Hand-over after the visit to the rental firm, inspection desk

They hire out flying cameras to crews who check masts, roofs and power lines, and want a folding inspection quadcopter with a daylight and a thermal camera on a three-axis gimbal. Most hirers have never seen the machine before. They set it up in gloves, without tools, and must not be able to fit a wrong part in a wrong place. Units come back knocked about, so whatever breaks on landing should be quick to change.

What we agreed:
- 120 a year. A premium product: flight time and uptime matter more than price.
- 968 mm between diagonally opposite rotors, to suit their tie-down frames.
- 1.45 hours of hover from full to flat with the standard camera, on 760 W.
- Peak thrust of 41 N at each rotor, for gusts.
- At most 10 kg ready to fly.
- Their chargers are for twelve-cell, 44.4 V lithium packs and use XT90 connectors, rated 45 A.
- The camera mount must also take other gimbals of up to 0.7 kg.
- The camera looks straight down, 25 degrees above the horizon, and 130 degrees to either side of the nose.
- 140 mm clear under the camera on the ground, for stubble and gravel.
- The body packs into a case compartment of 360 x 450 x 600 mm. Anything that comes off goes into a flat tray of 750 x 500 mm.
- Control and live video at 5 km.
- Outdoor work all year, with light rain now and then.

We are a small integrator: we machine our own frames and buy in motors, propellers, cells and radios. At this number we can't pay for large moulding tools, and a small team puts every unit together by hand.

**Design reasoning**

**Air time sets the rotors**

Hover time decides almost everything, so I start there. 760 W for 1.45 h is 1,102 Wh. A twelve-cell pack of 44.4 V and 25 Ah holds 1,110 Wh and weighs 4.25 kg, about half the aircraft. My mass budget is 7.7 kg, but adding up the pieces and wires gives about 8.7 kg, an estimate still to be weighed. I therefore size hover for 4 x 21.4 N, which lifts 8.7 kg.

With rotors 670 mm apart across and 700 mm along, the diagonal is 969 mm. A 660 mm propeller leaves 10 mm between left and right tips. Each needs 0.64 N m at 2,310 rpm, or 155 W. Four of them at 84% efficiency, plus 25 W of avionics, take 763 W. A 508 mm propeller would pack into a smaller tray, but induced power rises as the diameter falls: about 201 W each and 980 W in all. It loses.

The motor is a flat 130 rpm/V outrunner that drives the propeller directly. It is rated at 0.7 N m against 0.64 in hover, and at 1.2 N m peak, but 41 N of thrust takes 0.64 x 41 / 21.4 = 1.23. Peak current is 1.23 / 0.0735 = 17 A, under the motor's 18 A and the speed controller's 20 A.

**Arms that a stranger unfolds**

At 41 N the moment about an arm's hinge is 41 x 0.3195 = 13.1 N m. Arms that swing sideways would put that moment on the hinge pin and its lugs. Mine fold down about a pin 12 mm below the arm's axis. Thrust then presses the upright faces of socket and hinge block together, with about 13.1 / 0.0295 = 444 N near the top edge. The thumb screw on top only has to hold the arm's own weight. If a hirer forgets it, thrust still keeps the joint shut, though nothing warns the pilot. A hard landing could then fold the arm with its propeller turning, so a catch that springs shut by itself must replace this screw.

The pin is 4 mm stainless 420. With 222 N at each ear it bends to about 330 MPa, and its preload adds 64. Annealed 420 yields near 345, so the pin must be hardened; the parts list doesn't say so yet. Disc springs press the knuckle against one ear with 800 N. I expect about 1.6 N m of friction, enough to stop a loose arm from dropping; that is to be tested.

Block and socket are milled from 6061. Two dowels, 24 mm apart, set each block's heading on the lower plate. With only 10 mm between blade tips I don't leave that to screw clearance. I estimate that the fits use about 4 mm of it.

The frame is two 2 mm plates with 35 mm between them. The arm's moment becomes 13.1 / 0.037 = 354 N of push and pull in the plates. One 4 mm plate, bent over a block's 34 mm width, would see 144 MPa.

Plates and tubes are phenolic laminate. Carbon would be several times stiffer. Phenolic insulates beside a 50 V board and the leads in the arms, and lets radio through. The price shows in the arm. A 25 x 1 mm tube carries 41 x 289 / 435 = 27 MPa at the socket's mouth, of the roughly 100 that phenolic bears, but at about 8 GPa it bends 7.6 mm at peak thrust. With some 0.4 kg at its end it swings at about 18 Hz, so the rotors pass through that speed on every start. This is my least comfortable choice, and it stays open: the swing must be worked out and measured, and a stiffer tube fitted if it builds up.

Propellers come off before the arms fold. A hand nut clamps each one, and two pins carry the torque. The pins stand 20 mm apart on counter-clockwise rotors and 14 mm on clockwise ones, so the wrong propeller won't seat. But it rests 4 mm high on the pins, and the nut still catches about 3 turns. Clockwise rotors have left-hand threads, so drag tightens either nut.

**A pack that slides, legs that come off**

A pack on top would mean lifting canopy and antenna at each swap. I hang it under the frame in a box of routed panels that opens at the tail. It slides on hard-faced foam strips with 1.5 mm of play above and on each side, and foam on four stops clamps it lengthwise. The bare pack, 256 mm long between hard stops 264 mm apart, would go in either way up. So a 14 mm key of PA12 is glued to its front end, where it passes above a stop. Upside down the key meets a stop, pack and key need 270 mm, and the door can't shut. The door drops on a hinge once two sprung bolts are drawn. The XT90 socket faces out of the tail, so power is cut with the door shut.

Each leg is a 20 mm tube bonded into a milled tee on its skid, and held in a milled socket by one M5 thumb screw. An M4 screw of that length, 30 mm, would also fit an arm's hinge and press on its leads. In a 3 g landing each skid takes 128 N. At 161 mm sideways from the socket's mouth that bends the strut to 128 x 161 / 270 = 76 MPa. Landing on one skid doubles that, beyond what phenolic bears. A broken leg is changed in the field, but it can drop the camera on the ground, so the strut needs a thicker wall.

**The camera**

The gimbal rests on four silicone dampers under the box, 105 mm ahead of centre. Three equal hollow-shaft motors drive it directly. Taking 0.3 kg at 50 mm and 120 degrees/s reached in 0.1 s, pan needs 0.016 N m, against 0.05 rated. In tilt and roll, 5 mm of imbalance in a 0.2 kg ball costs 0.01 N m. The tilt motor locates the ball, and a small bearing on the far side floats. Pan arm and yoke are milled, with the wires in covered grooves. A slip ring takes supply and data through the pan axis. The camera lies on a finned heat sink with a fan behind it.

**How it is made and wired**

At 120 a year, routing, milling and turning need only fixtures. The canopy is vacuum-formed ASA on a simple tool with 3 degrees of draft. Small covers, stops and the camera's shells are sintered PA12, which allows pockets from several sides. Milled pieces get inside corners that a cutter can make.

A circuit board between the plates feeds the arms. Hover draws 17 A; full thrust draws 48 A for seconds, within the plug's 90 A peak and through the pack's 40 A time-lag fuse. Power and throttle leads run unbroken through a bushed 16 mm bore in each hinge, because a plug there would be one more thing to wear. When an arm folds, the two bores move 19 mm apart, so each lead needs that slack. The compass sits on a mast about 138 mm above the board.

Assembly starts with the lower plate: blocks, leg sockets, posts and board; then the finished arms, upper plate and avionics tray; then floor with gimbal and radio, box sides, front, pack and door; then legs and canopy. Propellers go on last. The tray lifts out to free the board, and sealant on the gimbal's covers is cut for service.

**Check against the brief**

- Rotor spacing: met within 1 mm, 969 mm.
- Hover: 763 W and 1.45 h on paper, so right on the limit, to be tested. Winter work isn't shown: cold cuts the pack's capacity, and that loss is still to be worked out. A 0.7 kg gimbal cuts the hover to about 1.39 h.
- Peak thrust of 41 N: missed on paper, 1.23 N m against the motor's peak of 1.2. It needs a motor with more torque, then a test on a stand.
- Mass: about 8.7 kg against 10, met if that estimate holds.
- Chargers and plug: met, twelve cells, 44.4 V and an XT90, with 17 A in hover against 45.
- Gimbals of 0.7 kg: 1.7 N on each damper if the weight is centred; damping to be tested. One with other screw holes needs its own carrier plate.
- Camera angles: met as movements, 90 down, 30 up, 150 to each side, but the view isn't always free. At 25 degrees up, propeller blades cross it beyond about 14 degrees from the nose. The leg struts cross the view near 120 degrees from the nose, the skids some 30 degrees down to the sides, and looking aft above the horizon, the battery box comes into view. That misses part of the view; a lower camera would need longer legs, so I ask the firm whether crews can turn the nose to the subject.
- Ground clearance: met, 159 mm at the worst tilt.
- Packing: met. Folded, with legs and propellers off, the body is about 323 x 397 x 510 mm; a leg is 394 x 433 mm and a propeller 660 mm long. In the tray the legs nest head to tail under the propellers, about 50 mm deep.
- Radio: the unit is rated for 10 km; 5 km to be tested.
- No tools: met for arms, legs, propellers and pack; gloves to be tested.
- No wrong fit: met for arms, legs, pack and thumb screws. Missed for propellers: longer pins in a thicker hub must hold a wrong one clear of the nut's thread. The pack's key keeps the door open if it lies upside down. A leg's M5 screw doesn't enter an arm's M4 thread, and an arm's screw turns in a leg without biting.
- Quick repair: met for legs and propellers, which change by hand; a broken arm or gimbal needs tools. That isn't quick, but plugs at the hinge would wear; the firm must say how long a change at their bench may take.
- Light rain: to be tested. The hatch has a gasket, but the canopy is open round arms and legs, and the motors are open. Against drops that get in, the power board must be lacquered after soldering, with its plugs masked; the model doesn't show that yet.
- Cost: not costed.

**Not yet in the model below**

- Arm catches: missed, and no release without them. I still have to work out the pull of a hard landing on the arm's tongue, the hook and spring that hold it, and a release that gloves can work but a knock can't.
- Changes named above: a motor with more torque, longer propeller pins in thicker hubs, leg struts with a thicker wall, hardened hinge pins, and lacquer on the power board.

design.py (build123d, millimetres) builds the pieces and their assembly, and ends with product, the parts list, where each made piece names the folder of its shop programs. Part 1 of 3:

FILE: design.py
"""Folding long-endurance inspection quadcopter with a three-axis daylight and thermal gimbal."""
import functools
import math
from collections import defaultdict, namedtuple

from build123d import *

# Screws in metal are set with medium threadlocker, which also seals their holes

# ---- Layout: the nose points to -y
ROTOR_X, ROTOR_Y = 335, 350
ARM_Z, ARM_ANGLE, ARM_REACH = 390, 42, 325  # reach: from the hinge's joint face to the rotor axis
PLATE, DECK = 2, 35  # deck: room between the frame plates
LOWER_Z, UPPER_Z = ARM_Z - DECK / 2, ARM_Z + DECK / 2
ARMS = {"front left": (-1, -1, "CCW", -49), "front right": (1, -1, "CW", 45),
        "rear left": (-1, 1, "CW", 37), "rear right": (1, 1, "CCW", -31)}  # side, end, hand, blade angle
CORNER_R, SMALL_R, ROUTED_R = 5.2, 3.2, 1.6  # inside corners of milled and routed pieces
LEAD_IN, BOND, PRINT_PLAY = 0.5, 0.15, 0.4  # bond and play are on the diameter

# ---- Frame
PLATE_END, WAIST_X, LOBE_X = 151, 90, 102
PLATE_TAIL = (60, 160)  # the lower plate runs on over the door and takes its bolts
DOWEL_D, DOWEL_L, DOWEL_GRIP, DOWEL_PLAY, KEY_HOLE = 3, 8, 0.03, 0.02, 3.05  # pressed in metal, a slip fit in laminate
WAIST_Y, LOBE_Y = (-25, 70), (-65, 108)
FRAME_SPACERS = [(i * 36, y) for i in (-1, 1) for y in (-122, -90, 90, 122)]
CLIP_AT, CLIP_BORE, CLIP_WALL, CLIP_W, CLIP_MOUTH = (43, 83), 6.2, 1.2, 5, 4.4  # a clip holds each arm's lead
CLIP_FOOT, CLIP_STEM = (12, 10, 1.5), 3
UPPER_END, UPPER_WAIST, UPPER_SETBACK = 132, 87.5, 15
UPPER_WINDOWS = [(0, 92, 60, 44), (0, -114, 20, 20)]  # x, y, width, length
TRAY_SIZE, TRAY_GAP = (112, 106), 0.4  # lies flush in the upper plate and lifts out to free the power board
TRAY_SPACERS = [(i * 51, j * 44) for i in (-1, 1) for j in (-1, 1)]
TRAY_WINDOWS = [(-37, 8, 20, 30), (37, 8, 20, 30), (0, -38, 56, 20)]
LOWER_WINDOWS = [(0, 0, 50, 70), (0, -95, 44, 40), (0, -139, 16, 12)]
TIE_SLOT = (6, -124, 4.2, 7)  # on each side of the gimbal's lead
BOARD_W, BOARD_L, BOARD_T, BOARD_LIFT = 90, 104, 1.6, 10
BOARD_HOLES = [(i * 40, j * 27) for i in (-1, 1) for j in (-1, 1)]
OUTLET_X, THROTTLE_X, FEED_PIN = 33, 19, (5.45, 27.5)  # places of the board's connectors
INLET_Y, INLET_W, INLET_H, INLET_SCREW_X = 138, 23, 12, 17  # XT90 socket
INLET_ENDS, INLET_RISE = (-6, 21), 9  # its mouth is flush with the tail, so the plug is pulled from outside
SWITCH_AT, SWITCH_D, SWITCH_L, SWITCH_NUT = (85, 82), 8, 12, (13, 4)  # arming button under the frame
PILOT_Y, PILOT_SIZE, PILOT_PAD = 15, (40, 56, 16), 3
RADIO_Y, RADIO_SIZE, RADIO_FINS = 106, (56, 36, 13), 7  # hangs in the open air under the battery box
RADIO_SCREWS = [(i * 25.5, j * 12) for i in (-1, 1) for j in (-1, 1)]
SMA_D, SMA_PITCH, SMA_L = 6.35, 25.4 / 36, 5  # SMA socket, 1/4-36
ANTENNA_D, ANTENNA_ELBOW, ANTENNA_L, ANTENNA_SPLAY = 9, 14, 85, 15

# ---- Arm hinge: x runs out along the arm from the joint face
BLOCK_L, BLOCK_W, BLOCK_ROOM = 34, 34, (30, 23)
BLOCK_FACE, LOCK_BOSS = 4, (12, 8.5)  # the joint face's wall; length and depth of metal round the lock thread
BLOCK_SCREWS = {1: (-19, -29), -1: (-9, -28)}  # x on the upper and the lower face
SCREW_ROW = 9
BLOCK_DOWELS = (-6, -30)  # set the arm's heading on the lower plate, and with it the gap between the propellers
EAR_R, KNUCKLE_W, KNUCKLE_PLAY = 5.5, 22, 0.3
PIVOT = (EAR_R, 0, EAR_R - DECK / 2)
PIN_D, PIN_PLAY, PIN_L, PIN_THREAD, PIN_NUT = 4, 0.03, 50, 9, (7, 5)
# Through a sleeve in one ear the pivot's nuts press the knuckle on the other with 800 N: 1.6 N m of friction holds the loose arm
THRUST_WASHER, PIVOT_SLEEVE_L, DISC_STACK = (10.5, 4.1, 1), 5.5, (10, 4.2, 2.6)  # the disc springs are 2.9 high when free
KNUCKLE_FACE = KNUCKLE_W / 2 + THRUST_WASHER[2]
BUSH_D, BUSH_L = 5.5, 4  # a wrapped bush is made oversize for its H7 seat
TONGUE_L, TONGUE_W, TONGUE_T, LOCK_X = 13, 14, 5, -7
FREE_TURNS, OUT_TURNS = 6.5, 11  # of the lock screw: until the tongue passes under its head, and until it is out
SOCKET_D, SOCKET_L, SOCKET_HEAD, WIRE_BORE = 30, 36, 12, 16
TUBE_D, TUBE_WALL, TUBE_START, TUBE_L, TUBE_SCREW_X = 25, 1, 9, 320, 20
RIDGE = (3.5, 16.4)  # half width and height of the flat that seats the tube's screw
WIRE_BUSH = (12.4, 4, 0.2)  # bore, length, and depth below the joint face
LINER_L, LINER_BORE = 24, 20.8
GROMMET_X, GROMMET_D, GROMMET_BORE = ARM_REACH - 32, 10, 7

# ---- Motor mount and rotor: x from the rotor axis, z from the tube's axis
MOUNT_IN, MOUNT_OUT, MOUNT_W, MOUNT_TOP, MOUNT_BOTTOM, MOUNT_BEVEL = -22, 29, 35, 18, -16, 7
CLAMP_GAP, BAND_R, CLAMP_SEAT = 0.6, 4.2, -5
CLAMP_SCREWS = [(x, j * 16.3) for x in (-17, -1) for j in (-1, 1)]
POD_DOWEL_X = 2 * TUBE_START + TUBE_L - TUBE_SCREW_X - ARM_REACH  # clocks the saddle on tube and liner
FLUTE_X, FLUTE_W, FLUTE_DEPTH = 14, 8, 1.2
BAY_START, BAY_W, BAY_TOP, BAY_BOTTOM = 4, 29, 13, -8  # room of the speed controller
ESC_START, ESC_W = 5, 25
LAMP_L, LAMP_WALL, LAMP_LENS, LAMP_GROOVES = 6, 1.5, (16, 2), (-1, 5, 11)  # lens: diameter and height of its centre
MOTOR_D, MOTOR_H, MOTOR_BASE, STATOR_D, MOTOR_CIRCLE, MOTOR_SEAT = 68, 27, (46, 6), 60, 30, 15
ADAPTER_D, ADAPTER_H, STUD_D, STUD_L, STUD_THREAD, HUB_CIRCLE = 29, 8, 6, 14.2, 9, 20
DRIVE_PIN_D, DRIVE_PIN_GRIP = 3, 0.03  # the pins carry the torque, so the nut only clamps
DRIVE_SPAN = {"CCW": 20, "CW": 14}  # each hand has its own pin spacing and refuses the other's propeller
THREAD_HAND = {"CCW": "", "CW": " LH"}  # drag tightens either nut
DETENT_CIRCLE, DETENTS = 20, 24  # dimples in the hub for the nut's ball
HUB_D, HUB_T, NUT_D, NUT_H, NUT_RECESS = 32, 6.5, 28, 9, (11, 1.5)  # the nut bears on the solid hub with its whole face
PROPELLER_OFF = 135  # how far nut and propeller are taken away before the arms fold
# radius, leading edge ahead of the blade's axis, its height, chord, pitch angle, thickness
BLADE = [(9, 11, 3.5, 22, 2, 5), (22, 11.5, 4.5, 25, 7, 5), (38, 13, 6.5, 34, 15, 5), (56, 16, 8.5, 50, 21, 5),
         (78, 19, 10, 61, 21, 5), (110, 22, 10.5, 62, 17.5, 4.5), (150, 23, 10.5, 58, 14, 4), (195, 21, 10, 51, 11, 3.5),
         (240, 18, 9.5, 43, 9, 2.8), (282, 14, 9, 33, 7.5, 2.2), (314, 9, 8.5, 24, 7, 1.7), (330, 2, 8, 10, 7, 1.2)]

# ---- Legs: the socket's origin lies between the plates; s runs up the strut from the arms' level
LEG_X, LEG_LEAN, SKID_X, SKID_Z = 80, 25.5, 286, 13
LEG_AXIS_X = SKID_X - (ARM_Z - SKID_Z) * math.tan(math.radians(LEG_LEAN)) - LEG_X
LEG_SPAN = (ARM_Z - SKID_Z) / math.cos(math.radians(LEG_LEAN))
LEG_FRAME = Pos(LEG_AXIS_X, 0, 0) * Rot(0, -LEG_LEAN, 0)
LEG_W, LEG_FOOT, LEG_FLANGE, LEG_SCREWS = 30, (-18, 10), 6, (-14, 3.5)
SLEEVE_D, SLEEVE_MOUTH, SLEEVE_ROOT, SLEEVE_TOP = 24, -43, -12, 6
STRUT_D, STRUT_L, STRUT_TOP, LEG_LOCK_S, LEG_PLUNGER_S = 20, 410, 2, -6, -32
SKID_D, SKID_L = 16, 384
TEE_H, TEE_L, TEE_D, TEE_NECK = 38, 44, 20, 24
CAP_D, CAP_L, CAP_DEPTH, CAP_GRIP, CAP_NOSE = 26, 22, 17, 0.6, (14, 1.5)

# ---- Canopy: z from its rim
CANOPY_H, CANOPY_WALL, CANOPY_DRAFT, CANOPY_R = 73, 1.8, 3, 4
RIM_Z = UPPER_Z + PLATE + DECK + CANOPY_WALL - CANOPY_H  # the roof lies on four spacers
NOSE_Y, NOSE_X, CANOPY_X, CANOPY_WAIST, SHOULDER_Y = 159, 66, 104, 92, 124  # the tail is as long as the nose
ROOF_X, ROOF_FRONT, ROOF_REAR = 54, -42, 94
EAVE_X, EAVE_Y, SIDE_H, NOSE_H = 102, 157, 40.5, 38.5
CHEEK = [(73, -85, 60), (65, -157, 38), (102, -108, 40)]  # the facet between the front and the side slope
ARM_NOTCH, LEG_NOTCH = (74, 115), (LEG_W + 2, 35.5)
TAIL_NOTCH = (INLET_W + 4, 17)  # for the battery inlet
VENT_LOW, VENT_HIGH, VENT_H, VENT_DEPTH, VENT_LAP = 86, 58, 22, 10, 3
HATCH_Y, HATCH_SIZE, HATCH_OPENING, HATCH_T = 26, (100, 128), (76, 104), 1.5
GASKET_T, HATCH_GAP, HATCH_WASHER_D = 1.5, 1, 6  # closed-cell foam, squeezed by a third onto four washers
HATCH_SCREWS = [(i * 44, j * 58) for i in (-1, 1) for j in (-1, 1)]
HATCH_Z = RIM_Z + CANOPY_H + HATCH_GAP

# ---- Antenna mast
MAST_Y, MAST_D, MAST_L, MAST_SEAT, MAST_BORE = 66, 6, 58, 4, 4.2
FOOT_D, FOOT_T, FOOT_H, FOOT_BOSS, FOOT_CIRCLE = 28, 5, 14, 12, 21
HEAD_D, HEAD_H, HEAD_NECK, HEAD_SEAT = 16, 11, 10, 8
# The compass is keyed to the nose by the foot's uneven screws, a set screw in each end of the mast, and pegs in the puck
FOOT_ANGLES, MAST_KEY, PUCK_PEG_D, PUCK_PEG_Y, RECEIVER_PEGS = (45, 135, 210, 330), 5.5, 2, -5.6, [(-15.5, -11), (15.5, 6)]
MAST_BUSH = (2.7, 3, 5.6, 2)  # bore, length, collar and its height
PUCK_D, PUCK_BASE_H, PUCK_DOME_H, PUCK_WALL, RECEIVER_W, RECEIVER_Z = 70, 7, 13, 1.5, 36, 9

# ---- Battery box
BOX_W, BOX_L, BOX_BOTTOM, FLOOR_Z = 145, 300, 296.5, 300
BOX_H = LOWER_Z - PLATE - BOX_BOTTOM
POST = 8
POST_X, POST_Y, POST_L = BOX_W / 2 - PLATE - POST / 2, BOX_L / 2 - PLATE - POST / 2, LOWER_Z - 2 * PLATE - FLOOR_Z
STAY, STAY_Y = 6, 90  # four stays hang the floor from the frame and steady the sides
STAY_X = BOX_W / 2 - PLATE - STAY / 2
FRONT_SCREWS, SIDE_SCREWS, STAY_SCREWS = (4, 14), (9, 44), (16, 52)  # above the floor
TAB_L, TAB_PLAY, TAB_YS = 24, 0.3, (-124, -STAY_Y, -30, 30, STAY_Y, 124)
FLOOR_WINDOWS = [(0, -15, 38, 60), (0, 50, 38, 40), (0, -140, 16, 9)]  # cooling air and the payload's lead
BATTERY, PAD, PAD_X, SLIDE_T = (122, 256, 62), (40, 256, 2), 40, 0.5  # foam strips with a hard face leave the pack 1.5 of play
HEAD_RELIEF = 7.5  # holes in the strips, in which the screw heads lie
RAMP, RAMP_TIP, GUIDE_H = (24, 18, PAD[2] + SLIDE_T), 0.8, 12  # ramps lead the pack onto the strips, and rails past the stays
BUFFER, BUFFER_SQUEEZE, BUFFER_X, BUFFER_Z = (26, 24, 5), 1, 47, 21  # foam on four hard stops clamps the pack lengthwise
STOP_DEPTH, STOP_WALL = BOX_L / 2 - PLATE - BATTERY[1] / 2 - BUFFER[2] + BUFFER_SQUEEZE, 2
BATTERY_Z = FLOOR_Z + PLATE + PAD[2] + SLIDE_T
LEAD_OUTLET, LEAD_RISE, HANDLE, HANDLE_RISE = (16, 8, 10), 40, (60, 18, 20), 6  # on the pack's rear end
PACK_KEY, PACK_KEY_RISE = (18, 18, 14), 45  # on its front end, above a stop; upside down it meets the other one
DOOR_GAP, DOOR_NOTCH, DOOR_SWING = 0.5, (20, 34), 180  # the pack's lead leaves through the notch
HINGE_W, LEAF_W, LEAF_T, HINGE_R, HINGE_KNUCKLES = 124, 16, 2.5, 2.8, 5  # the door drops on a continuous hinge
HINGE_Y, HINGE_Z, LEAF_SCREW, LEAF_SCREW_XS = BOX_L / 2 + LEAF_T, FLOOR_Z - LEAF_T, 10, (-57, -20, 20, 57)
PRESS_NUT = (4.2, 5.6, 1.5)  # for hinge and latches: shank, flange, and the height of each
LATCH_X, LATCH_TOP, LATCH_SIZE, LATCH_SCREW = 45, 368, (24, 8, 24), (8, -6)  # two sprung bolts hold it shut
BOLT_D, BOLT_OUT, BOLT_STROKE = 5, 5, 3.5

# ---- Gimbal: from the ball's centre, x is the line of sight and y the tilt axis
GIMBAL_Y, BALL_Z, PAN_X, PAN_HEADING, TILT_DOWN = -105, 204, -12, 210, 10
HANGER_L, HANGERS = 30, [(i * 25.5, j * 32) for i in (-1, 1) for j in (-1, 1)]
RING_SIZE, RING_MOUTH, CARRIER_SIZE = (105, 76), 41, (105, 53)
DAMPER_D, DAMPER_H, DAMPERS = 15, 15, [(i * 45, j * 19) for i in (-1, 1) for j in (-1, 1)]
CARRIER_Z = FLOOR_Z - HANGER_L + DAMPER_H
CONTROLLER_SIZE = (26, 40, 9)
SERVO_D, SERVO_L, SERVO_BORE, SERVO_CIRCLE, SERVO_LEAD = 28, 14, 7, 16, 8
SERVO_SEAT, MILLED_SEAT, SERVO_ROOM, SERVO_WALL, SERVO_PILOT = SERVO_D + PRINT_PLAY, SERVO_D + 0.1, 29.4, 2, 2.5
CHANNEL_W, COVER_W, COVER_T = 5, 10, 0.8  # the wires lie in a groove along each arm, under a cover strip
PAN_Z, PAN_HUB, PAN_HOUSING_D, PAN_FLANGE_D, PAN_FLANGE_CIRCLE = 52, (31, 9), 35, 48, 40
ROLL_X, ROLL_HOUSING_D, ROLL_BACK, ROLL_CAP_H = -50, 33, -74, 4
PAN_ARM_W, PAN_KNEE, PAN_SLOPE, PAN_BEND, NECK_D = 15, -32, 36, 9, 6
PAN_HEEL = PAN_Z - (PAN_KNEE - ROLL_BACK) * math.tan(math.radians(PAN_SLOPE))
NECK_X = ROLL_BACK + PAN_HUB[1] / 2
YOKE_IN, YOKE_T, YOKE_H, YOKE_BEND, YOKE_R, YOKE_HUB_D, AXLE_WALL = 34.5, 8, 15, 19, 10, 24, 5
YOKE_OUT, YOKE_DISC = YOKE_IN + YOKE_T, (SERVO_D + 2, 6)
YOKE_BACK, YOKE_SIDE, YOKE_ROOM = ROLL_X + YOKE_T / 2, YOKE_IN + YOKE_T / 2, 21
BALL_R, BALL_WALL, BALL_FLAT, BALL_SPLIT, BALL_GROOVE_Y = 40, 2, 33, 18, 19
SNOUT, SNOUT_X, LENS_Z, WINDOW_D, WINDOW_T = (57, 32), 36, 13.5, 20, 1
SHELL_SCREWS = [(i * 21.5, j * 21.5) for i in (-1, 1) for j in (-1, 1)]
CAMERA_BACK, CAMERA_SCREW_Z, CAMERA_PLUG, FAN_PLUG = -20, 20, (16, -17.5, 0), (-10, -9, 0)
# The module lies on a heat sink that closes the ball's bulkhead; behind it a fan blows outside air through the fins
SINK_BASE, FIN_COUNT, FIN_PITCH, FIN, FAN_W, FAN_T = (32, 48, 2), 7, 3.7, (1, 26, 5), 20, 6
BALL_VENTS, BALL_VENT_Y = [(-27, -24.5), (-32.5, -30.5), (-36, -34.5)], (6, 26)  # the outlet, then two inlets
PAN_SWING, ROLL_SWING, TILT_RANGE = 150, 45, (-30, 90)
PEG_R, PEG_D, PEG_REBATE, PEG_SPARE = 20.5, DOWEL_D, 2, 9  # a peg on the yoke keeps the idle ball from winding up its wires
BEARING_BORE, BEARING_D, BEARING_W, BEARING_RING = 4, 9, 4, 5.6  # ball bearing 684

UP, DOWN = (0, 0, 1), (0, 0, -1)
ON_BASE = (Align.CENTER, Align.CENTER, Align.MIN)
PITCH = {2: 0.4, 2.5: 0.45, 3: 0.5, 4: 0.7, 5: 0.8, 6: 1}
CLEAR = {2: 2.4, 2.5: 2.9, 3: 3.4, 4: 4.5, 5: 5.5}
TAPPING_PILOT = 1.7

# kind: "drill", "blind", "flat" (flat bottom), "ream", "tap" (right through) or "blind tap"
Bore = namedtuple("Bore", "at way d depth kind", defaults=["drill"])


def spot(place, x=0, y=0, z=0):
    return tuple((place * Pos(x, y, z)).position)


def toward(place, x=0, y=0, z=0):
    return tuple(Vector(spot(place, x, y, z)) - place.position)


def circle_of(diameter, count=4, start=45):
    turns = [math.radians(start + 360 * k / count) for k in range(count)]
    return [(diameter / 2 * math.cos(t), diameter / 2 * math.sin(t)) for t in turns]


def both_sides(half):
    """An outline from its +x half, which runs from -y to +y."""
    return [*half, *((-x, y) for x, y in reversed(half))]


def arm_frame(side, end):
    heading = math.degrees(math.atan2(end * math.sin(math.radians(ARM_ANGLE)), side * math.cos(math.radians(ARM_ANGLE))))
    return Pos(side * ROTOR_X, end * ROTOR_Y, ARM_Z) * Rot(0, 0, heading) * Pos(-ARM_REACH, 0, 0)


def leg_frame(side):
    return Rot(0, 0, 90 - 90 * side) * Pos(LEG_X, 0, ARM_Z)


def deck_screws(face):
    """Where hinge blocks, leg sockets and spacers are screwed to the upper (1) or the lower (-1) plate."""
    rows = [(arm_frame(side, end), BLOCK_SCREWS[face]) for side, end, *_ in ARMS.values()]
    rows += [(leg_frame(side), LEG_SCREWS) for side in (-1, 1)]
    return [spot(frame, x, j * SCREW_ROW)[:2] for frame, xs in rows for x in xs for j in (-1, 1)] + FRAME_SPACERS


POSTS = [(i * POST_X, j * POST_Y) for i in (-1, 1) for j in (-1, 1)]
STAYS = [(i * STAY_X, j * STAY_Y) for i in (-1, 1) for j in (-1, 1)]
DECK_DOWELS = [spot(arm_frame(side, end), x)[:2] for side, end, *_ in ARMS.values() for x in BLOCK_DOWELS]
BOLTS = [(i * LATCH_X, (BOX_L + LATCH_SIZE[1]) / 2) for i in (-1, 1)]
DOOR_SCREWS = [(x, HINGE_Z + LEAF_SCREW) for x in LEAF_SCREW_XS]
LATCH_SCREWS = [(x + i * LATCH_SCREW[0], LATCH_TOP + LATCH_SCREW[1]) for x, _ in BOLTS for i in (-1, 1)]
SILL_SCREWS = [(x, HINGE_Y - LEAF_SCREW) for x in LEAF_SCREW_XS]
HANGER_SCREWS = [(x, y + GIMBAL_Y) for x, y in HANGERS]
RADIO_SEATS = [(x, y + RADIO_Y) for x, y in RADIO_SCREWS]
FOOT_HOLES = [circle_of(FOOT_CIRCLE, 1, angle)[0] for angle in FOOT_ANGLES]
INLET_SCREWS = [(i * INLET_SCREW_X, INLET_Y) for i in (-1, 1)]
CANOPY_SPACERS = [(x, y + HATCH_Y) for x, y in HATCH_SCREWS]
FRONT_PILLARS, REAR_PILLARS = CANOPY_SPACERS[::2], CANOPY_SPACERS[1::2]
FOOT_SCREWS = [(x, y + MAST_Y - HATCH_Y) for x, y in FOOT_HOLES]
FLOOR_RISE = FLOOR_Z + PLATE - BOX_BOTTOM
BLOCK_WALL = (DECK - BLOCK_ROOM[1]) / 2
FAN_LEAD = 2.5 * FIN_PITCH
AXLE_SCREWS = circle_of(SERVO_CIRCLE - 2, 2, 90)
PAN_STATOR = Plane((PAN_X, 0, PAN_Z + SERVO_L), x_dir=(1, 0, 0), z_dir=UP)
ROLL_STATOR = Plane((ROLL_X - SERVO_L, 0, 0), x_dir=(0, 1, 0), z_dir=(-1, 0, 0))
TILT_STATOR = Plane((0, YOKE_IN, 0), x_dir=UP, z_dir=(0, 1, 0))


def rotor_face(stator):
    return Plane(stator.offset(-SERVO_L).origin, x_dir=stator.x_dir, z_dir=-stator.z_dir)


def through(points, d=CLEAR[3], thickness=PLATE):
    return [Bore((x, y, thickness), DOWN, d, thickness) for x, y in points]


def servo_bores(face, lead=False, sunk=0):
    """Wire bore and screw holes in the wall behind a motor's face; z of the plane points into that wall."""
    bore = lambda x, y, z, *size: Bore(tuple(face.from_local_coords((x, y, z))), tuple(face.z_dir), *size)
    bores = [bore(0, 0, 0, SERVO_BORE + 0.2, SERVO_WALL + CHANNEL_W, "flat") if sunk else bore(0, 0, 0, SERVO_BORE + 0.2, SERVO_WALL)]
    bores += [bore(x, y, 0, CLEAR[2], SERVO_WALL) for x, y in circle_of(SERVO_CIRCLE)]
    bores += [bore(x, y, SERVO_WALL + sunk, 4.3, sunk, "flat")._replace(way=tuple(-face.z_dir)) for x, y in circle_of(SERVO_CIRCLE) if sunk]
    return bores + [bore(SERVO_LEAD, 0, 0, 4.5, SERVO_WALL)] * lead


def from_behind(bores):
    return [bore._replace(at=tuple(Vector(bore.at) + Vector(bore.way) * bore.depth), way=tuple(-Vector(bore.way))) for bore in bores]


def adapter_bores(hand):
    return ([Bore((x, y, ADAPTER_H), DOWN, 6, 3.5, "flat") for x, y in circle_of(HUB_CIRCLE)]
            + [Bore((x, y, ADAPTER_H - 3.5), DOWN, CLEAR[3], ADAPTER_H - 3.5) for x, y in circle_of(HUB_CIRCLE)]
            + [Bore((x, y, ADAPTER_H), DOWN, DRIVE_PIN_D - DRIVE_PIN_GRIP, ADAPTER_H, "ream") for x, y in circle_of(DRIVE_SPAN[hand], 2, 0)]
            + [Bore((0, 0, 0), UP, 6.1, 3)])


BORES = {
    "Lower plate": through(deck_screws(-1) + TRAY_SPACERS + POSTS + STAYS + BOARD_HOLES + INLET_SCREWS)
    + [Bore((x, y, PLATE), DOWN, DOWEL_D + DOWEL_PLAY, PLATE, "ream") for x, y in DECK_DOWELS] + through(BOLTS, BOLT_D + 0.3) + through([SWITCH_AT], SWITCH_D + 0.2),
    "Upper plate": through(deck_screws(1) + REAR_PILLARS),
    "Avionics tray": through(TRAY_SPACERS + FRONT_PILLARS),
    "Hatch": through(HATCH_SCREWS + FOOT_SCREWS, thickness=HATCH_T) + through([(0, MAST_Y - HATCH_Y)], 6, HATCH_T),
    "Box front": through([(i * POST_X, FLOOR_RISE + h) for i in (-1, 1) for h in FRONT_SCREWS]),
    "Box door": through([(x, z - BOX_BOTTOM) for x, z in DOOR_SCREWS]) + through([(x, z - BOX_BOTTOM) for x, z in LATCH_SCREWS], PRESS_NUT[0]),
    "Box side": through([(i * y, FLOOR_RISE + h) for i in (-1, 1) for y, heights in ((POST_Y, SIDE_SCREWS), (STAY_Y, STAY_SCREWS)) for h in heights]),
    "Box floor": through(HANGER_SCREWS + STAYS + RADIO_SEATS) + through(SILL_SCREWS, PRESS_NUT[0]),
    "Battery guide": [],
    "Damper ring": through(HANGERS + DAMPERS),
    "Gimbal carrier": through(DAMPERS) + through(circle_of(PAN_FLANGE_CIRCLE, 2, 30) + circle_of(PAN_FLANGE_CIRCLE, 2, -30), CLEAR[2]),
    "Hinge block": [Bore((x, j * SCREW_ROW, face * DECK / 2), (0, 0, -face), 3, BLOCK_WALL + 0.5, "tap")
                    for face, xs in BLOCK_SCREWS.items() for x in xs for j in (-1, 1)]
    + [Bore((x, 0, -DECK / 2), UP, DOWEL_D - DOWEL_GRIP, BLOCK_WALL, "ream") for x in BLOCK_DOWELS]
    + [Bore((LOCK_X, 0, DECK / 2), DOWN, 4, LOCK_BOSS[1], "tap"),
       Bore((PIVOT[0], BLOCK_W / 2, PIVOT[2]), (0, -1, 0), BUSH_D, BLOCK_W, "ream"),
       Bore((0, 0, 0), (-1, 0, 0), WIRE_BORE, BLOCK_FACE)],
    "Arm socket": [Bore((TUBE_START, 0, 0), (-1, 0, 0), WIRE_BORE, TUBE_START),
                   Bore((PIVOT[0], KNUCKLE_W / 2, PIVOT[2]), (0, -1, 0), PIN_D, KNUCKLE_W, "ream"),
                   Bore((TUBE_SCREW_X, 0, RIDGE[1]), DOWN, 3, 4.3, "tap")],
    "Arm tube": [*(Bore((x - TUBE_START, 0, TUBE_D / 2), DOWN, KEY_HOLE, 2) for x in (TUBE_SCREW_X, ARM_REACH + POD_DOWEL_X)),
                 Bore((GROMMET_X - TUBE_START, 0, TUBE_D / 2), DOWN, GROMMET_D, 4)],
    "Tube liner": [Bore((-TUBE_D / 2 + TUBE_WALL, 0, TUBE_SCREW_X - TUBE_START), (1, 0, 0), CLEAR[3], 2)],
    "Motor saddle": [Bore((x, y, CLAMP_GAP / 2), UP, 3, 9, "blind tap") for x, y in CLAMP_SCREWS]
    + [Bore((x, y, CLAMP_GAP / 2), UP, 6, MOTOR_SEAT - CLAMP_GAP / 2, "flat") for x, y in circle_of(MOTOR_CIRCLE)]
    + [Bore((x, y, MOTOR_SEAT), UP, CLEAR[3], MOUNT_TOP - MOTOR_SEAT) for x, y in circle_of(MOTOR_CIRCLE)]
    + [Bore((POD_DOWEL_X, 0, MOUNT_TOP), DOWN, DOWEL_D - DOWEL_GRIP, MOUNT_TOP - TUBE_D / 2 + 0.5, "ream")],
    "Motor cradle": [Bore((x, y, -CLAMP_GAP / 2), DOWN, CLEAR[3], 6) for x, y in CLAMP_SCREWS]
    + [Bore((x, y, MOUNT_BOTTOM), UP, 6, CLAMP_SEAT - MOUNT_BOTTOM, "flat") for x, y in CLAMP_SCREWS],
    **{f"Propeller adapter{mark}": adapter_bores(hand) for hand, mark in THREAD_HAND.items()},
    **{f"Propeller nut{mark}": [Bore((0, DETENT_CIRCLE / 2, NUT_H), DOWN, 3, NUT_H, "tap")] for mark in THREAD_HAND.values()},  # for its detent
    "Leg socket": [Bore((x, j * SCREW_ROW, face * DECK / 2), (0, 0, -face), 3, LEG_FLANGE + 0.5, "tap")
                   for face in (-1, 1) for x in LEG_SCREWS for j in (-1, 1)]
    + [Bore(spot(LEG_FRAME, 0, -LEG_W / 2, LEG_LOCK_S), (0, 1, 0), CLEAR[5], 6),
       Bore(spot(LEG_FRAME, 0, LEG_W / 2, LEG_LOCK_S), (0, -1, 0), 5, 5.5, "tap"),
       Bore(spot(LEG_FRAME, SLEEVE_D / 2, 0, LEG_PLUNGER_S), toward(LEG_FRAME, -1), 3, 2.5, "tap")],
    "Leg strut": [Bore((0, -STRUT_D / 2, LEG_LOCK_S - STRUT_TOP), (0, 1, 0), 5.2, STRUT_D)],
    "Mast foot": [Bore((x, y, 0), UP, 3, FOOT_T, "tap") for x, y in FOOT_HOLES] + [Bore((0, FOOT_BOSS / 2, MAST_SEAT + MAST_KEY), (0, -1, 0), 2, 3.3, "tap")],
    "Mast": [Bore((0, MAST_D / 2, z), (0, -1, 0), 2.05, 1.5) for z in (MAST_KEY, MAST_L - MAST_KEY)],
    "Mast head": [Bore((0, HEAD_NECK / 2, HEAD_H - HEAD_SEAT + MAST_KEY), (0, -1, 0), 2, 2.3, "tap"), Bore((0, PUCK_PEG_Y, 0), UP, PUCK_PEG_D + 0.2, 2, "blind")],
    "Box post": [Bore((0, 0, POST_L), DOWN, 3, 8, "blind tap")]
    + [Bore((0, -POST / 2, h), (0, 1, 0), 3, POST, "tap") for h in FRONT_SCREWS]
    + [Bore((-POST / 2, 0, h), (1, 0, 0), 3, POST, "tap") for h in SIDE_SCREWS],
    "Box stay": [Bore((0, 0, POST_L), DOWN, 3, 8, "blind tap"), Bore((0, 0, 0), UP, 3, 8, "blind tap")]
    + [Bore((-STAY / 2, 0, h), (1, 0, 0), 3, STAY, "tap") for h in STAY_SCREWS],
    "Stub axle": [Bore((x, y, 0), UP, CLEAR[2], 1.5) for x, y in AXLE_SCREWS],
    "Pan arm": from_behind(servo_bores(ROLL_STATOR, lead=True)) + servo_bores(rotor_face(PAN_STATOR), sunk=PAN_HUB[1] - SERVO_WALL),
    "Yoke": from_behind(servo_bores(TILT_STATOR, lead=True)) + servo_bores(rotor_face(ROLL_STATOR), sunk=YOKE_T - SERVO_WALL)
    + [Bore((0, -YOKE_IN - AXLE_WALL, z), (0, 1, 0), 2, AXLE_WALL, "tap") for _, z in AXLE_SCREWS]
    + [Bore((0, -YOKE_IN - AXLE_WALL, 0), (0, 1, 0), SERVO_BORE + 0.1, AXLE_WALL), Bore((-PEG_R, -YOKE_OUT, 0), (0, 1, 0), DOWEL_D - DOWEL_GRIP, YOKE_T, "ream")],
    "Camera heat sink": through([(0, j * CAMERA_SCREW_Z) for j in (-1, 1)] + [(FAN_LEAD, 0)], CLEAR[2], SINK_BASE[2]),
}


# ---- Features that many pieces share
def rod(at, way, d, length, mode=Mode.ADD):
    with Locations(Plane(at, z_dir=way)):
        Cylinder(d / 2, length, align=ON_BASE, mode=mode)


def hollow(at, way, d, length):
    rod(at, way, d, length, Mode.SUBTRACT)


def lead_in(at, way, d, size=LEAD_IN):
    with Locations(Plane(at, z_dir=way)):
        Cone(d / 2 + size, d / 2 - size, 2 * size, align=ON_BASE, mode=Mode.SUBTRACT)


def slab(xs, ys, zs, mode=Mode.ADD):
    with Locations((min(xs), min(ys), min(zs))):
        Box(*(abs(b - a) for a, b in (xs, ys, zs)), align=Align.MIN, mode=mode)


def across(width):
    return -width / 2, width / 2


def outline(points, radius=0, plane=Plane.XY):
    """A sketch through the points, with all corners rounded."""
    with BuildSketch(plane, mode=Mode.PRIVATE) as sketch:
        with BuildLine():
            Polyline(*points, close=True)
        make_face()
        if radius:
            fillet(sketch.vertices(), radius)
    return sketch.sketch


def window(x, y, width, length, radius, plane=Plane.XY):
    with BuildSketch(plane, mode=Mode.PRIVATE) as sketch:
        with Locations((x, y)):
            RectangleRounded(width, length, radius)
    return sketch.sketch


def turned(profile):
    """Revolves (radius, z) points about z."""
    revolve(outline(profile, plane=Plane.XZ), Axis.Z)


def cut_bores(bores):
    for bore in bores:
        hollow(bore.at, bore.way, bore.d, bore.depth)
        if bore.kind == "blind tap":
            hollow(bore.at, bore.way, bore.d - PITCH[bore.d], bore.depth + 3 * PITCH[bore.d])


def drill_holes(name):
    cut_bores(BORES[name])


def routed_plate(name, shape, windows=(), thickness=PLATE):
    with BuildPart() as plate:
        extrude(shape, thickness, dir=UP)
        for cut in windows:
            extrude(cut, thickness, dir=UP, mode=Mode.SUBTRACT)
        drill_holes(name)
    return plate.part


# ---- Frame
def block_corner(end, x, y):
    """A point of the right-hand hinge block's outline; y counts away from the middle of the aircraft."""
    return spot(arm_frame(1, end), x, y * end)[:2]


def make_lower_plate():
    half = [(BOX_W / 2 + 1, -PLATE_END), block_corner(-1, -1, BLOCK_W / 2), block_corner(-1, -1, -BLOCK_W / 2), (LOBE_X, LOBE_Y[0]), (WAIST_X, WAIST_Y[0]),
            (WAIST_X, WAIST_Y[1]), block_corner(1, -1, -BLOCK_W / 2), block_corner(1, -1, BLOCK_W / 2), PLATE_TAIL]
    slots = [window(side * TIE_SLOT[0], *TIE_SLOT[1:], ROUTED_R) for side in (-1, 1)]
    return routed_plate("Lower plate", outline(both_sides(half), 3), [*slots, *(window(*w, 4) for w in LOWER_WINDOWS)])


def make_upper_plate():
    lug = SCREW_ROW + 5
    half = [(45, -UPPER_END), block_corner(-1, -UPPER_SETBACK, lug), block_corner(-1, -UPPER_SETBACK, -lug), (UPPER_WAIST, -90),
            (UPPER_WAIST, 90), block_corner(1, -UPPER_SETBACK, -lug), block_corner(1, -UPPER_SETBACK, lug), (45, UPPER_END)]
    opening = window(0, 0, *(size + 2 * TRAY_GAP for size in TRAY_SIZE), 6 + TRAY_GAP)
    return routed_plate("Upper plate", outline(both_sides(half), 3), [opening, *(window(*w, 6) for w in UPPER_WINDOWS)])


def make_avionics_tray():
    return routed_plate("Avionics tray", window(0, 0, *TRAY_SIZE, 6), [window(*w, 6) for w in TRAY_WINDOWS])


def make_power_board():
    with BuildPart() as board:
        with BuildSketch():
            Rectangle(BOARD_W, BOARD_L)
            with Locations(*BOARD_HOLES):
                Circle(3.2 / 2, mode=Mode.SUBTRACT)
            with Locations(*both_sides([FEED_PIN])):
                Circle(3.8 / 2, mode=Mode.SUBTRACT)
        extrude(amount=BOARD_T)
    return board.part


# ---- Arm
def make_hinge_block():
    room_w, room_h = BLOCK_ROOM
    step = LOCK_BOSS[1] - BLOCK_WALL
    with BuildPart() as block:
        with BuildSketch(Plane.XZ):
            with Locations((-BLOCK_L / 2, 0)):
                Rectangle(BLOCK_L, DECK)
            with Locations((0, PIVOT[2])):
                SlotCenterToCenter(2 * PIVOT[0], 2 * EAR_R)
        extrude(amount=BLOCK_W / 2, both=True)
        slab((0, 3 * EAR_R), (-KNUCKLE_FACE, KNUCKLE_FACE + KNUCKLE_PLAY), across(DECK), Mode.SUBTRACT)
        extrude(window(0, 0, room_w, room_h, CORNER_R, Plane.YZ.offset(-BLOCK_L)), BLOCK_L - LOCK_BOSS[0], mode=Mode.SUBTRACT)
        extrude(window(0, -step / 2, room_w, room_h - step, CORNER_R, Plane.YZ.offset(-BLOCK_L)), BLOCK_L - BLOCK_FACE, mode=Mode.SUBTRACT)
        drill_holes("Hinge block")
        lead_in((0, 0, 0), (-1, 0, 0), WIRE_BORE)
    return block.part


def make_arm_socket():
    top, r = DECK / 2 + TONGUE_T, SOCKET_D / 2
    tangent = math.atan2(RIDGE[1], RIDGE[0]) - math.acos(r / math.hypot(*RIDGE))
    head = [(KNUCKLE_W / 2, -DECK / 2), (KNUCKLE_W / 2, -4), (BLOCK_W / 2, 2), (BLOCK_W / 2, 10), (TONGUE_W / 2 + 3, top)]
    with BuildPart() as socket:
        with BuildSketch(Plane.YZ) as section:
            Polygon(*both_sides(head), align=None)
            fillet(section.vertices().filter_by(lambda v: v.Y > PIVOT[2]), CORNER_R)
        extrude(amount=SOCKET_HEAD)
        fillet(socket.edges().filter_by(Axis.Y).group_by(Axis.Z)[0].sort_by(Axis.X)[0], EAR_R + 0.5)  # the knuckle rolls clear of the block
        with BuildSketch(Plane.YZ.offset(SOCKET_HEAD)):
            with BuildLine():
                ridge = Polyline(*both_sides([(r * math.cos(tangent), r * math.sin(tangent)), RIDGE]))
                ThreePointArc(ridge @ 1, (0, -r), ridge @ 0)
            make_face()
        extrude(amount=SOCKET_L - SOCKET_HEAD)
        slab((-TONGUE_L, 0), across(TONGUE_W), (DECK / 2, top))
        with BuildSketch(Plane.XY.offset(DECK / 2)):
            with Locations((LOCK_X - TONGUE_L / 2, 0)):
                SlotCenterToCenter(TONGUE_L, CLEAR[4])  # open slot: the lock screw stays in the block
        extrude(amount=TONGUE_T, mode=Mode.SUBTRACT)
        hollow((TUBE_START, 0, 0), (1, 0, 0), TUBE_D + BOND, SOCKET_L)
        lead_in((SOCKET_L, 0, 0), (-1, 0, 0), TUBE_D + BOND)
        drill_holes("Arm socket")
        lead_in((0, 0, 0), (1, 0, 0), WIRE_BORE)
    return socket.part


def make_wire_bush():
    bore, length, _ = WIRE_BUSH
    with BuildPart() as bush:
        Cylinder((WIRE_BORE - PRINT_PLAY) / 2, length, align=ON_BASE)
        hollow((0, 0, 0), UP, bore, length)
        fillet(bush.edges().filter_by(GeomType.CIRCLE).group_by(SortBy.RADIUS)[0], 1.2)
    return bush.part


def laminate_tube(way, d, length, name=None):
    with BuildPart() as tube:
        rod((0, 0, 0), way, d, length)
        hollow((0, 0, 0), way, d - 2 * TUBE_WALL, length)
        if name:
            drill_holes(name)
    return tube.part


def make_arm_tube():
    return laminate_tube((1, 0, 0), TUBE_D, TUBE_L, "Arm tube")


LINER_R = (TUBE_D - 2 * TUBE_WALL - BOND) / 2
LINER_PROFILE = [(LINER_R, 0), (LINER_R, LINER_L - LEAD_IN), (LINER_R - LEAD_IN, LINER_L)]


def make_tube_liner():
    with BuildPart() as liner:
        turned([(LINER_BORE / 2, 0), *LINER_PROFILE, (LINER_BORE / 2, LINER_L)])
        drill_holes("Tube liner")
    return liner.part


def mount_half(face, back, bay):
    """Half of the tube clamp, with a band round each screw and its share of the speed controller's room."""
    with BuildSketch(Plane.XY.offset(face), mode=Mode.PRIVATE) as plan:
        with Locations(((MOUNT_IN + MOUNT_OUT) / 2, 0)):
            Rectangle(MOUNT_OUT - MOUNT_IN + 2 * BAND_R, MOUNT_W)
        with Locations(*CLAMP_SCREWS):
            Circle(BAND_R)
        fillet(plan.vertices().filter_by(lambda v: MOUNT_IN < v.X < MOUNT_OUT), SMALL_R)
        with Locations(((MOUNT_IN + MOUNT_OUT) / 2, 0)):
            Rectangle(MOUNT_OUT - MOUNT_IN, 2 * MOUNT_W, mode=Mode.INTERSECT)
        with Locations(*((FLUTE_X, j * (MOUNT_W / 2 + SMALL_R - FLUTE_DEPTH)) for j in (-1, 1))):
            SlotOverall(FLUTE_W, 2 * SMALL_R, mode=Mode.SUBTRACT)
    extrude(plan.sketch, back - face)
    extrude(window(BAY_START + MOUNT_OUT, 0, 2 * MOUNT_OUT, BAY_W, SMALL_R), bay, mode=Mode.SUBTRACT)
    hollow((MOUNT_IN, 0, 0), (1, 0, 0), TUBE_D, MOUNT_OUT - MOUNT_IN)


def make_motor_saddle():
    with BuildPart() as saddle:
        mount_half(CLAMP_GAP / 2, MOUNT_TOP, BAY_TOP)
        drill_holes("Motor saddle")
    return saddle.part


def make_motor_cradle():
    keel = MOUNT_W / 2 - MOUNT_BEVEL
    with BuildPart() as cradle:
        mount_half(-CLAMP_GAP / 2, MOUNT_BOTTOM, BAY_BOTTOM)
        extrude(outline(both_sides([(keel, MOUNT_BOTTOM), (keel - MOUNT_BOTTOM, 0)]), plane=Plane.YZ), 2 * MOUNT_OUT, both=True, mode=Mode.INTERSECT)
        drill_holes("Motor cradle")
    return cradle.part


def lamp_section(x, inset, tuck=0):
    side, bottom = MOUNT_W / 2 - inset, MOUNT_BOTTOM + inset + tuck
    half = [(side - tuck - MOUNT_BEVEL, bottom), (side - tuck, bottom + MOUNT_BEVEL), (side, MOUNT_TOP - inset)]
    return outline(both_sides(half), 1.5, Plane.YZ.offset(x))


def make_lamp_cap():
    with BuildPart() as cap:
        loft([lamp_section(0, 0), lamp_section(LAMP_L - 1.5, 0.5, 3), lamp_section(LAMP_L, 2, 4)], ruled=True)
        loft([lamp_section(0, 4.3), lamp_section(LAMP_L - LAMP_WALL, 4.3, 1)], mode=Mode.SUBTRACT)
        for side in (-1, 1):  # lips that enter the saddle
            slab((-3, 0), (side * (MOUNT_W / 2 - 4.3), side * (BAY_W / 2 - 0.2)), (1, BAY_TOP - 0.2))
            for z in LAMP_GROOVES:
                slab((0.8, LAMP_L), (side * (MOUNT_W / 2 - 3), side * MOUNT_W), (z, z + 1.2), Mode.SUBTRACT)
        rod((LAMP_L, 0, LAMP_LENS[1]), (1, 0, 0), LAMP_LENS[0], 0.6)
    return cap.part


ADAPTER_PROFILE = [(ADAPTER_D / 2, 0), (ADAPTER_D / 2, ADAPTER_H - LEAD_IN), (ADAPTER_D / 2 - LEAD_IN, ADAPTER_H),
                   (STUD_D / 2 + 0.4, ADAPTER_H), (STUD_D / 2, ADAPTER_H + 0.8),  # the stud's root is eased
                   (STUD_D / 2, ADAPTER_H + STUD_L - 0.7), (STUD_D / 2 - 0.7, ADAPTER_H + STUD_L)]


def make_propeller_adapter(name="Propeller adapter"):
    with BuildPart() as adapter:
        turned([(0, 0), *ADAPTER_PROFILE, (0, ADAPTER_H + STUD_L)])
        drill_holes(name)
    return adapter.part


def make_propeller_adapter_lh():
    return make_propeller_adapter("Propeller adapter LH")


NUT_PROFILE = [(NUT_D / 2, 0), (NUT_D / 2, NUT_H - 1.5), (NUT_D / 2 - 1.5, NUT_H)]


def make_propeller_nut(name="Propeller nut"):
    with BuildPart() as nut:
        turned([(STUD_D / 2, 0), *NUT_PROFILE, (STUD_D / 2, NUT_H)])
        hollow((0, 0, NUT_H), DOWN, *NUT_RECESS)
        lead_in((0, 0, NUT_H - NUT_RECESS[1]), DOWN, STUD_D)
        drill_holes(name)
    return nut.part


def make_propeller_nut_lh():
    return make_propeller_nut("Propeller nut LH")


def make_pivot_pin():
    with BuildPart() as pin:
        for end in (-1, 1):
            rod((0, 0, end * PIN_L / 2), (0, 0, -end), PIN_D, PIN_THREAD)
        chamfer(pin.edges().filter_by(lambda e: abs(e.center().Z) > PIN_L / 2 - 1), LEAD_IN)
        Cylinder((PIN_D - PIN_PLAY) / 2, PIN_L - 2 * PIN_THREAD)
    return pin.part


PIVOT_SLEEVE_R = (BUSH_D - PIN_PLAY) / 2
PIVOT_SLEEVE_PROFILE = [(PIVOT_SLEEVE_R, 0), (PIVOT_SLEEVE_R, PIVOT_SLEEVE_L - 0.3), (PIVOT_SLEEVE_R - 0.1, PIVOT_SLEEVE_L)]


def make_pivot_sleeve():
    with BuildPart() as sleeve:
        turned([(PIN_D / 2, 0), *PIVOT_SLEEVE_PROFILE, (PIN_D / 2, PIVOT_SLEEVE_L)])
    return sleeve.part


# ---- Legs
def make_leg_socket():
    flat = lambda out, s: spot(LEG_FRAME, out, 0, s)[::2]
    root = flat(SLEEVE_D / 2, SLEEVE_ROOT)
    heel = (root[0] - (root[1] + DECK / 2) / math.tan(math.radians(LEG_LEAN)), -DECK / 2)
    side = [(LEG_FOOT[0], -DECK / 2), heel, root, flat(SLEEVE_D / 2, SLEEVE_TOP), flat(3, SLEEVE_TOP + 9), (LEG_FOOT[1], DECK / 2), (LEG_FOOT[0], DECK / 2)]
    mouth, up = spot(LEG_FRAME, z=SLEEVE_MOUTH), toward(LEG_FRAME, z=1)
    with BuildPart() as socket:
        extrude(outline(side, plane=Plane.XZ), LEG_W / 2, both=True)
        throat = 2 * (LEG_FOOT[1] - LEG_FOOT[0])
        extrude(window(LEG_FOOT[0], 0, throat, DECK - 2 * LEG_FLANGE, CORNER_R, Plane.XZ), LEG_W, both=True, mode=Mode.SUBTRACT)
        rod(mouth, up, SLEEVE_D - 0.2, SLEEVE_ROOT - SLEEVE_MOUTH + 1)
        hollow(mouth, up, STRUT_D + 0.1, STRUT_TOP - SLEEVE_MOUTH)
        lead_in(mouth, up, STRUT_D + 0.1)
        drill_holes("Leg socket")
    return socket.part


def make_leg_strut():
    return laminate_tube(DOWN, STRUT_D, STRUT_L, "Leg strut")


def make_skid():
    return laminate_tube(UP, SKID_D, SKID_L)


TEE_SEAT, TEE_SHOULDER = LEG_SPAN + STRUT_TOP - STRUT_L, (TEE_NECK / 2 + 0.1, TEE_D / 2 + 0.5)


def make_skid_tee():
    r, shoulder = TEE_D / 2, TEE_SHOULDER
    tangent = math.atan2(shoulder[1], shoulder[0]) - math.acos(r / math.hypot(*shoulder))
    with BuildPart() as tee:
        with BuildSketch(Plane.XZ):
            with BuildLine():
                flanks = Polyline(*both_sides([(r * math.cos(tangent), r * math.sin(tangent)), shoulder]))
                ThreePointArc(flanks @ 1, (0, -r), flanks @ 0)
            make_face()
        extrude(amount=shoulder[0], both=True)
        rod((0, -TEE_L / 2, 0), (0, 1, 0), TEE_D - 0.2, TEE_L)
        rod((0, 0, shoulder[1]), UP, TEE_NECK, TEE_H - shoulder[1])
        hollow((0, -TEE_L / 2, 0), (0, 1, 0), SKID_D + BOND, TEE_L)
        hollow((0, 0, TEE_SEAT), UP, STRUT_D + BOND, TEE_H)
        lead_in((0, 0, TEE_H), DOWN, STRUT_D + BOND)
        for end in (-1, 1):
            lead_in((0, end * TEE_L / 2, 0), (0, -end, 0), SKID_D + BOND)
    return tee.part


def make_skid_cap():
    with BuildPart() as cap:
        Cylinder(CAP_D / 2, CAP_L - CAP_NOSE[1], align=ON_BASE)
        fillet(cap.edges().sort_by(Axis.Z)[-1], 5.5)
        fillet(cap.edges().sort_by(Axis.Z)[0], 3.5)
        Cylinder(CAP_NOSE[0] / 2, CAP_L, align=ON_BASE)
        fillet(cap.edges().sort_by(Axis.Z)[-1], 1)
        hollow((0, 0, 0), UP, SKID_D - CAP_GRIP, CAP_DEPTH)
        lead_in((0, 0, 0), UP, SKID_D - CAP_GRIP)
    return cap.part


# ---- Canopy and mast
@functools.cache
def canopy_body(inset=0.0, skirt=0.0):
    """The faceted outside, or what lies inset within it; skirt carries it on below the rim."""
    half = [(NOSE_X, -NOSE_Y), (CANOPY_X, -SHOULDER_Y), (CANOPY_X, LOBE_Y[0]), (CANOPY_WAIST, WAIST_Y[0]),
            (CANOPY_WAIST, WAIST_Y[1]), (CANOPY_X, LOBE_Y[1]), (CANOPY_X, SHOULDER_Y), (NOSE_X, NOSE_Y)]
    plan = Wire.make_polygon(both_sides(half))
    lean = math.tan(math.radians(CANOPY_DRAFT))
    level = lambda z: Face(plan.offset_2d(-inset - lean * z, Kind.INTERSECTION)).moved(Pos(0, 0, z))
    facets = [[(0, 0, CANOPY_H), (1, 0, CANOPY_H), (0, 1, CANOPY_H)],
              [(0, ROOF_FRONT, CANOPY_H), (1, ROOF_FRONT, CANOPY_H), (0, -EAVE_Y, NOSE_H)],
              [(0, ROOF_REAR, CANOPY_H), (1, ROOF_REAR, CANOPY_H), (0, EAVE_Y, NOSE_H)]]
    for side in (-1, 1):
        facets.append([(side * ROOF_X, 0, CANOPY_H), (side * ROOF_X, 1, CANOPY_H), (side * EAVE_X, 0, SIDE_H)])
        facets.append([(side * x, y, z) for x, y, z in CHEEK])
    with BuildPart() as body:
        loft([level(-20), level(CANOPY_H + 5)], ruled=True)
        for a, b, c in (map(Vector, facet) for facet in facets):
            normal = (b - a).cross(c - a).normalized()
            normal *= math.copysign(1, normal.Z)
            split(bisect_by=Plane(a - normal * inset, z_dir=normal), keep=Keep.BOTTOM)
        waist = lambda e: abs(e.center().X) < CANOPY_WAIST + 1 and abs(e.center().Y) < LOBE_Y[1] and abs(e.tangent_at().Z) > 0.9
        fillet(body.edges().filter_by(lambda e: e.center().Z > -10 and not waist(e)), CANOPY_R - inset)
        split(bisect_by=Plane.XY.offset(-skirt), keep=Keep.TOP)
    return body.part


def vent_outline(grow=0):
    return outline(both_sides([(VENT_LOW / 2 + grow, 0), (VENT_HIGH / 2 + grow / 2, VENT_H + grow)]), plane=Plane.XZ.offset(NOSE_Y))

def make_canopy():
    with BuildPart() as canopy:
        add(canopy_body())
        add(canopy_body(CANOPY_WALL, 5), mode=Mode.SUBTRACT)
        for side, end, *_ in ARMS.values():
            extrude(window(side * (ARM_NOTCH[0] + 30), end * (ARM_NOTCH[1] + 30), 60, 60, CORNER_R), CANOPY_H, mode=Mode.SUBTRACT)
        slab(across(3 * CANOPY_X), across(LEG_NOTCH[0]), (0, LEG_NOTCH[1]), Mode.SUBTRACT)
        slab(across(TAIL_NOTCH[0]), (PLATE_END, NOSE_Y), (0, TAIL_NOTCH[1]), Mode.SUBTRACT)
        extrude(vent_outline(), 6, both=True, mode=Mode.SUBTRACT)
        extrude(window(0, HATCH_Y, *HATCH_OPENING, 8), 2 * CANOPY_H, mode=Mode.SUBTRACT)
        for x, y in CANOPY_SPACERS:
            hollow((x, y, CANOPY_H), DOWN, CLEAR[3], 2 * CANOPY_WALL)
    return canopy.part


def make_nose_vent():
    inside = lambda z: -NOSE_Y + CANOPY_WALL + z * math.tan(math.radians(CANOPY_DRAFT))
    top = VENT_H + VENT_LAP
    wedge = lambda front, back: outline([(inside(0) + front, 0), (inside(0) + VENT_DEPTH + back, 0), (inside(top) + back, top), (inside(top) + front, top)], plane=Plane.YZ)
    with BuildPart() as recess:
        extrude(vent_outline(), 2 * VENT_DEPTH, both=True)
        extrude(wedge(-2, 0), VENT_LOW, both=True, mode=Mode.INTERSECT)
    with BuildPart() as vent:
        extrude(vent_outline(VENT_LAP), 2 * VENT_DEPTH, both=True)
        extrude(wedge(0, 2), VENT_LOW, both=True, mode=Mode.INTERSECT)
        add(recess.part, mode=Mode.SUBTRACT)
        for z in (VENT_H / 3, 2 * VENT_H / 3):
            extrude(window(0, z, VENT_HIGH - 8, 1.6, 0.7, Plane.XZ.offset(NOSE_Y)), 2 * VENT_DEPTH, both=True, mode=Mode.SUBTRACT)
    return vent.part


def make_hatch():
    return routed_plate("Hatch", window(0, 0, *HATCH_SIZE, 2), thickness=HATCH_T)


def make_hatch_gasket():
    with BuildPart() as gasket:
        with BuildSketch():
            RectangleRounded(*HATCH_SIZE, 2)
            RectangleRounded(*HATCH_OPENING, 8, mode=Mode.SUBTRACT)
            with Locations(*HATCH_SCREWS):
                Circle(HATCH_WASHER_D / 2, mode=Mode.SUBTRACT)
        extrude(amount=GASKET_T)
    return gasket.part


FOOT_PROFILE = [(FOOT_D / 2, 0), (FOOT_D / 2, FOOT_T - LEAD_IN), (FOOT_D / 2 - LEAD_IN, FOOT_T), (FOOT_BOSS / 2 + 2, FOOT_T),
                (FOOT_BOSS / 2, FOOT_T + 2), (FOOT_BOSS / 2, FOOT_H - 1), (FOOT_BOSS / 2 - 1, FOOT_H)]
HEAD_PROFILE = [(HEAD_D / 2, 0), (HEAD_D / 2, 3), (HEAD_NECK / 2, 7), (HEAD_NECK / 2, HEAD_H - LEAD_IN), (HEAD_NECK / 2 - LEAD_IN, HEAD_H)]


def mast_ferrule(profile, seat):
    top = profile[-1][1]
    turned([(MAST_BORE / 2, 0), *profile, (MAST_BORE / 2, top)])
    hollow((0, 0, seat), UP, MAST_D + 0.1, top)
    lead_in((0, 0, top), DOWN, MAST_D + 0.1)


def make_mast_foot():
    with BuildPart() as foot:
        mast_ferrule(FOOT_PROFILE, MAST_SEAT)
        drill_holes("Mast foot")
    return foot.part


def make_mast_head():
    with BuildPart() as head:
        mast_ferrule(HEAD_PROFILE, HEAD_H - HEAD_SEAT)
        drill_holes("Mast head")
    return head.part


def make_mast():
    return laminate_tube(UP, MAST_D, MAST_L, "Mast")


def make_puck_base():
    r, wall, recess = PUCK_D / 2, PUCK_WALL, (HEAD_D + PRINT_PLAY) / 2
    with BuildPart() as base:
        turned([(MAST_D / 2, 1), (recess, 1), (recess, 0), (r - 6, 0), (r - 1, 2.5), (r, 4.5), (r, PUCK_BASE_H), (r - wall, PUCK_BASE_H),
                (r - wall, 4.5), (r - 6.5, wall), (HEAD_D / 2 + 3, wall), (HEAD_D / 2 + 2, wall + 1), (MAST_D / 2, wall + 1)])
        for side in (-1, 1):  # ledges under the receiver
            slab((side * (RECEIVER_W / 2 - 4), side * RECEIVER_W / 2), across(RECEIVER_W - 6), (1, RECEIVER_Z))
        for x, y in RECEIVER_PEGS:
            rod((x, y, RECEIVER_Z), UP, PUCK_PEG_D, 2)
        rod((0, PUCK_PEG_Y, 1), DOWN, PUCK_PEG_D, 1.8)
    return base.part


def make_puck_dome():
    r, wall = PUCK_D / 2, PUCK_WALL
    lip = r - wall - PRINT_PLAY / 2
    with BuildPart() as dome:
        with BuildSketch(Plane.XZ):
            with BuildLine():
                Polyline((r, 0), (lip, 0), (lip, -1.6), (lip - 0.4, -2), (lip - wall, -2), (lip - wall, 0))
                Spline((r, 0), (r - 6, 4.5), (10, 11), (0, PUCK_DOME_H), tangents=((-0.3, 1), (-1, 0)))
                Spline((lip - wall, 0), (r - 7, 3.2), (9.6, 9.5), (0, PUCK_DOME_H - wall), tangents=((-0.3, 1), (-1, 0)))
                Line((0, PUCK_DOME_H), (0, PUCK_DOME_H - wall))
            make_face()
        revolve(axis=Axis.Z)
    return dome.part


# ---- Battery box
def make_box_front():
    return routed_plate("Box front", window(0, BOX_H / 2, BOX_W, BOX_H, 1))


def make_box_door():
    low, high = FLOOR_Z - BOX_BOTTOM + DOOR_GAP, BOX_H - DOOR_GAP
    half = [(BOX_W / 2, low), (BOX_W / 2, high), (DOOR_NOTCH[0] / 2, high), (DOOR_NOTCH[0] / 2, high - DOOR_NOTCH[1])]
    return routed_plate("Box door", outline(both_sides(half), 2))


def make_box_side():
    slots = [window(y, FLOOR_RISE - (PLATE - TAB_PLAY) / 2, TAB_L + 2, PLATE + TAB_PLAY, 0.8) for y in TAB_YS]
    return routed_plate("Box side", window(0, BOX_H / 2, BOX_L - 2 * PLATE, BOX_H, 1), slots)


def make_box_floor():
    edge, end = BOX_W / 2 - PLATE - ROUTED_R, BOX_L / 2 - PLATE
    tabs = [p for y in TAB_YS for p in ((edge, y - TAB_L / 2), (BOX_W / 2, y - TAB_L / 2), (BOX_W / 2, y + TAB_L / 2), (edge, y + TAB_L / 2))]
    return routed_plate("Box floor", outline(both_sides([(edge, -end), *tabs, (edge, end)]), ROUTED_R), [window(*w, 4) for w in FLOOR_WINDOWS])


def make_lead_clip():
    with BuildPart() as clip:
        with BuildSketch():
            RectangleRounded(*CLIP_FOOT[:2], 2)
        extrude(amount=CLIP_FOOT[2])
        with BuildSketch(Plane.YZ):
            Rectangle(CLIP_STEM, DECK / 2, align=(Align.CENTER, Align.MIN))
            with Locations((0, DECK / 2)):
                Circle(CLIP_BORE / 2 + CLIP_WALL)
                Circle(CLIP_BORE / 2, mode=Mode.SUBTRACT)
                Rectangle(CLIP_MOUTH, CLIP_BORE, align=(Align.CENTER, Align.MIN), mode=Mode.SUBTRACT)
        extrude(amount=CLIP_W / 2, both=True)
    return clip.part


def make_box_post():
    with BuildPart() as post:
        Box(POST, POST, POST_L, align=ON_BASE)
        drill_holes("Box post")
    return post.part


def make_box_stay():
    with BuildPart() as stay:
        Box(STAY, STAY, POST_L, align=ON_BASE)
        drill_holes("Box stay")
    return stay.part


def make_battery_guide():
    return routed_plate("Battery guide", window(0, 0, 2 * POST_Y - POST - 1, GUIDE_H, 2))


def make_battery_ramp():
    width, length, height = RAMP
    with BuildPart() as ramp:
        extrude(outline([(0, 0), (length, 0), (length, RAMP_TIP), (3, height), (0, height)], plane=Plane.YZ), width / 2, both=True)
    return ramp.part


def make_battery_stop():
    width, length, _ = BUFFER
    cell = (width - 3 * STOP_WALL) / 2
    with BuildPart() as stop:
        extrude(window(0, 0, width, length, 2), STOP_DEPTH)
        for side in (-1, 1):
            extrude(window(side * (cell + STOP_WALL) / 2, 0, cell, length - 2 * STOP_WALL, 1), STOP_DEPTH - STOP_WALL, mode=Mode.SUBTRACT)
    return stop.part
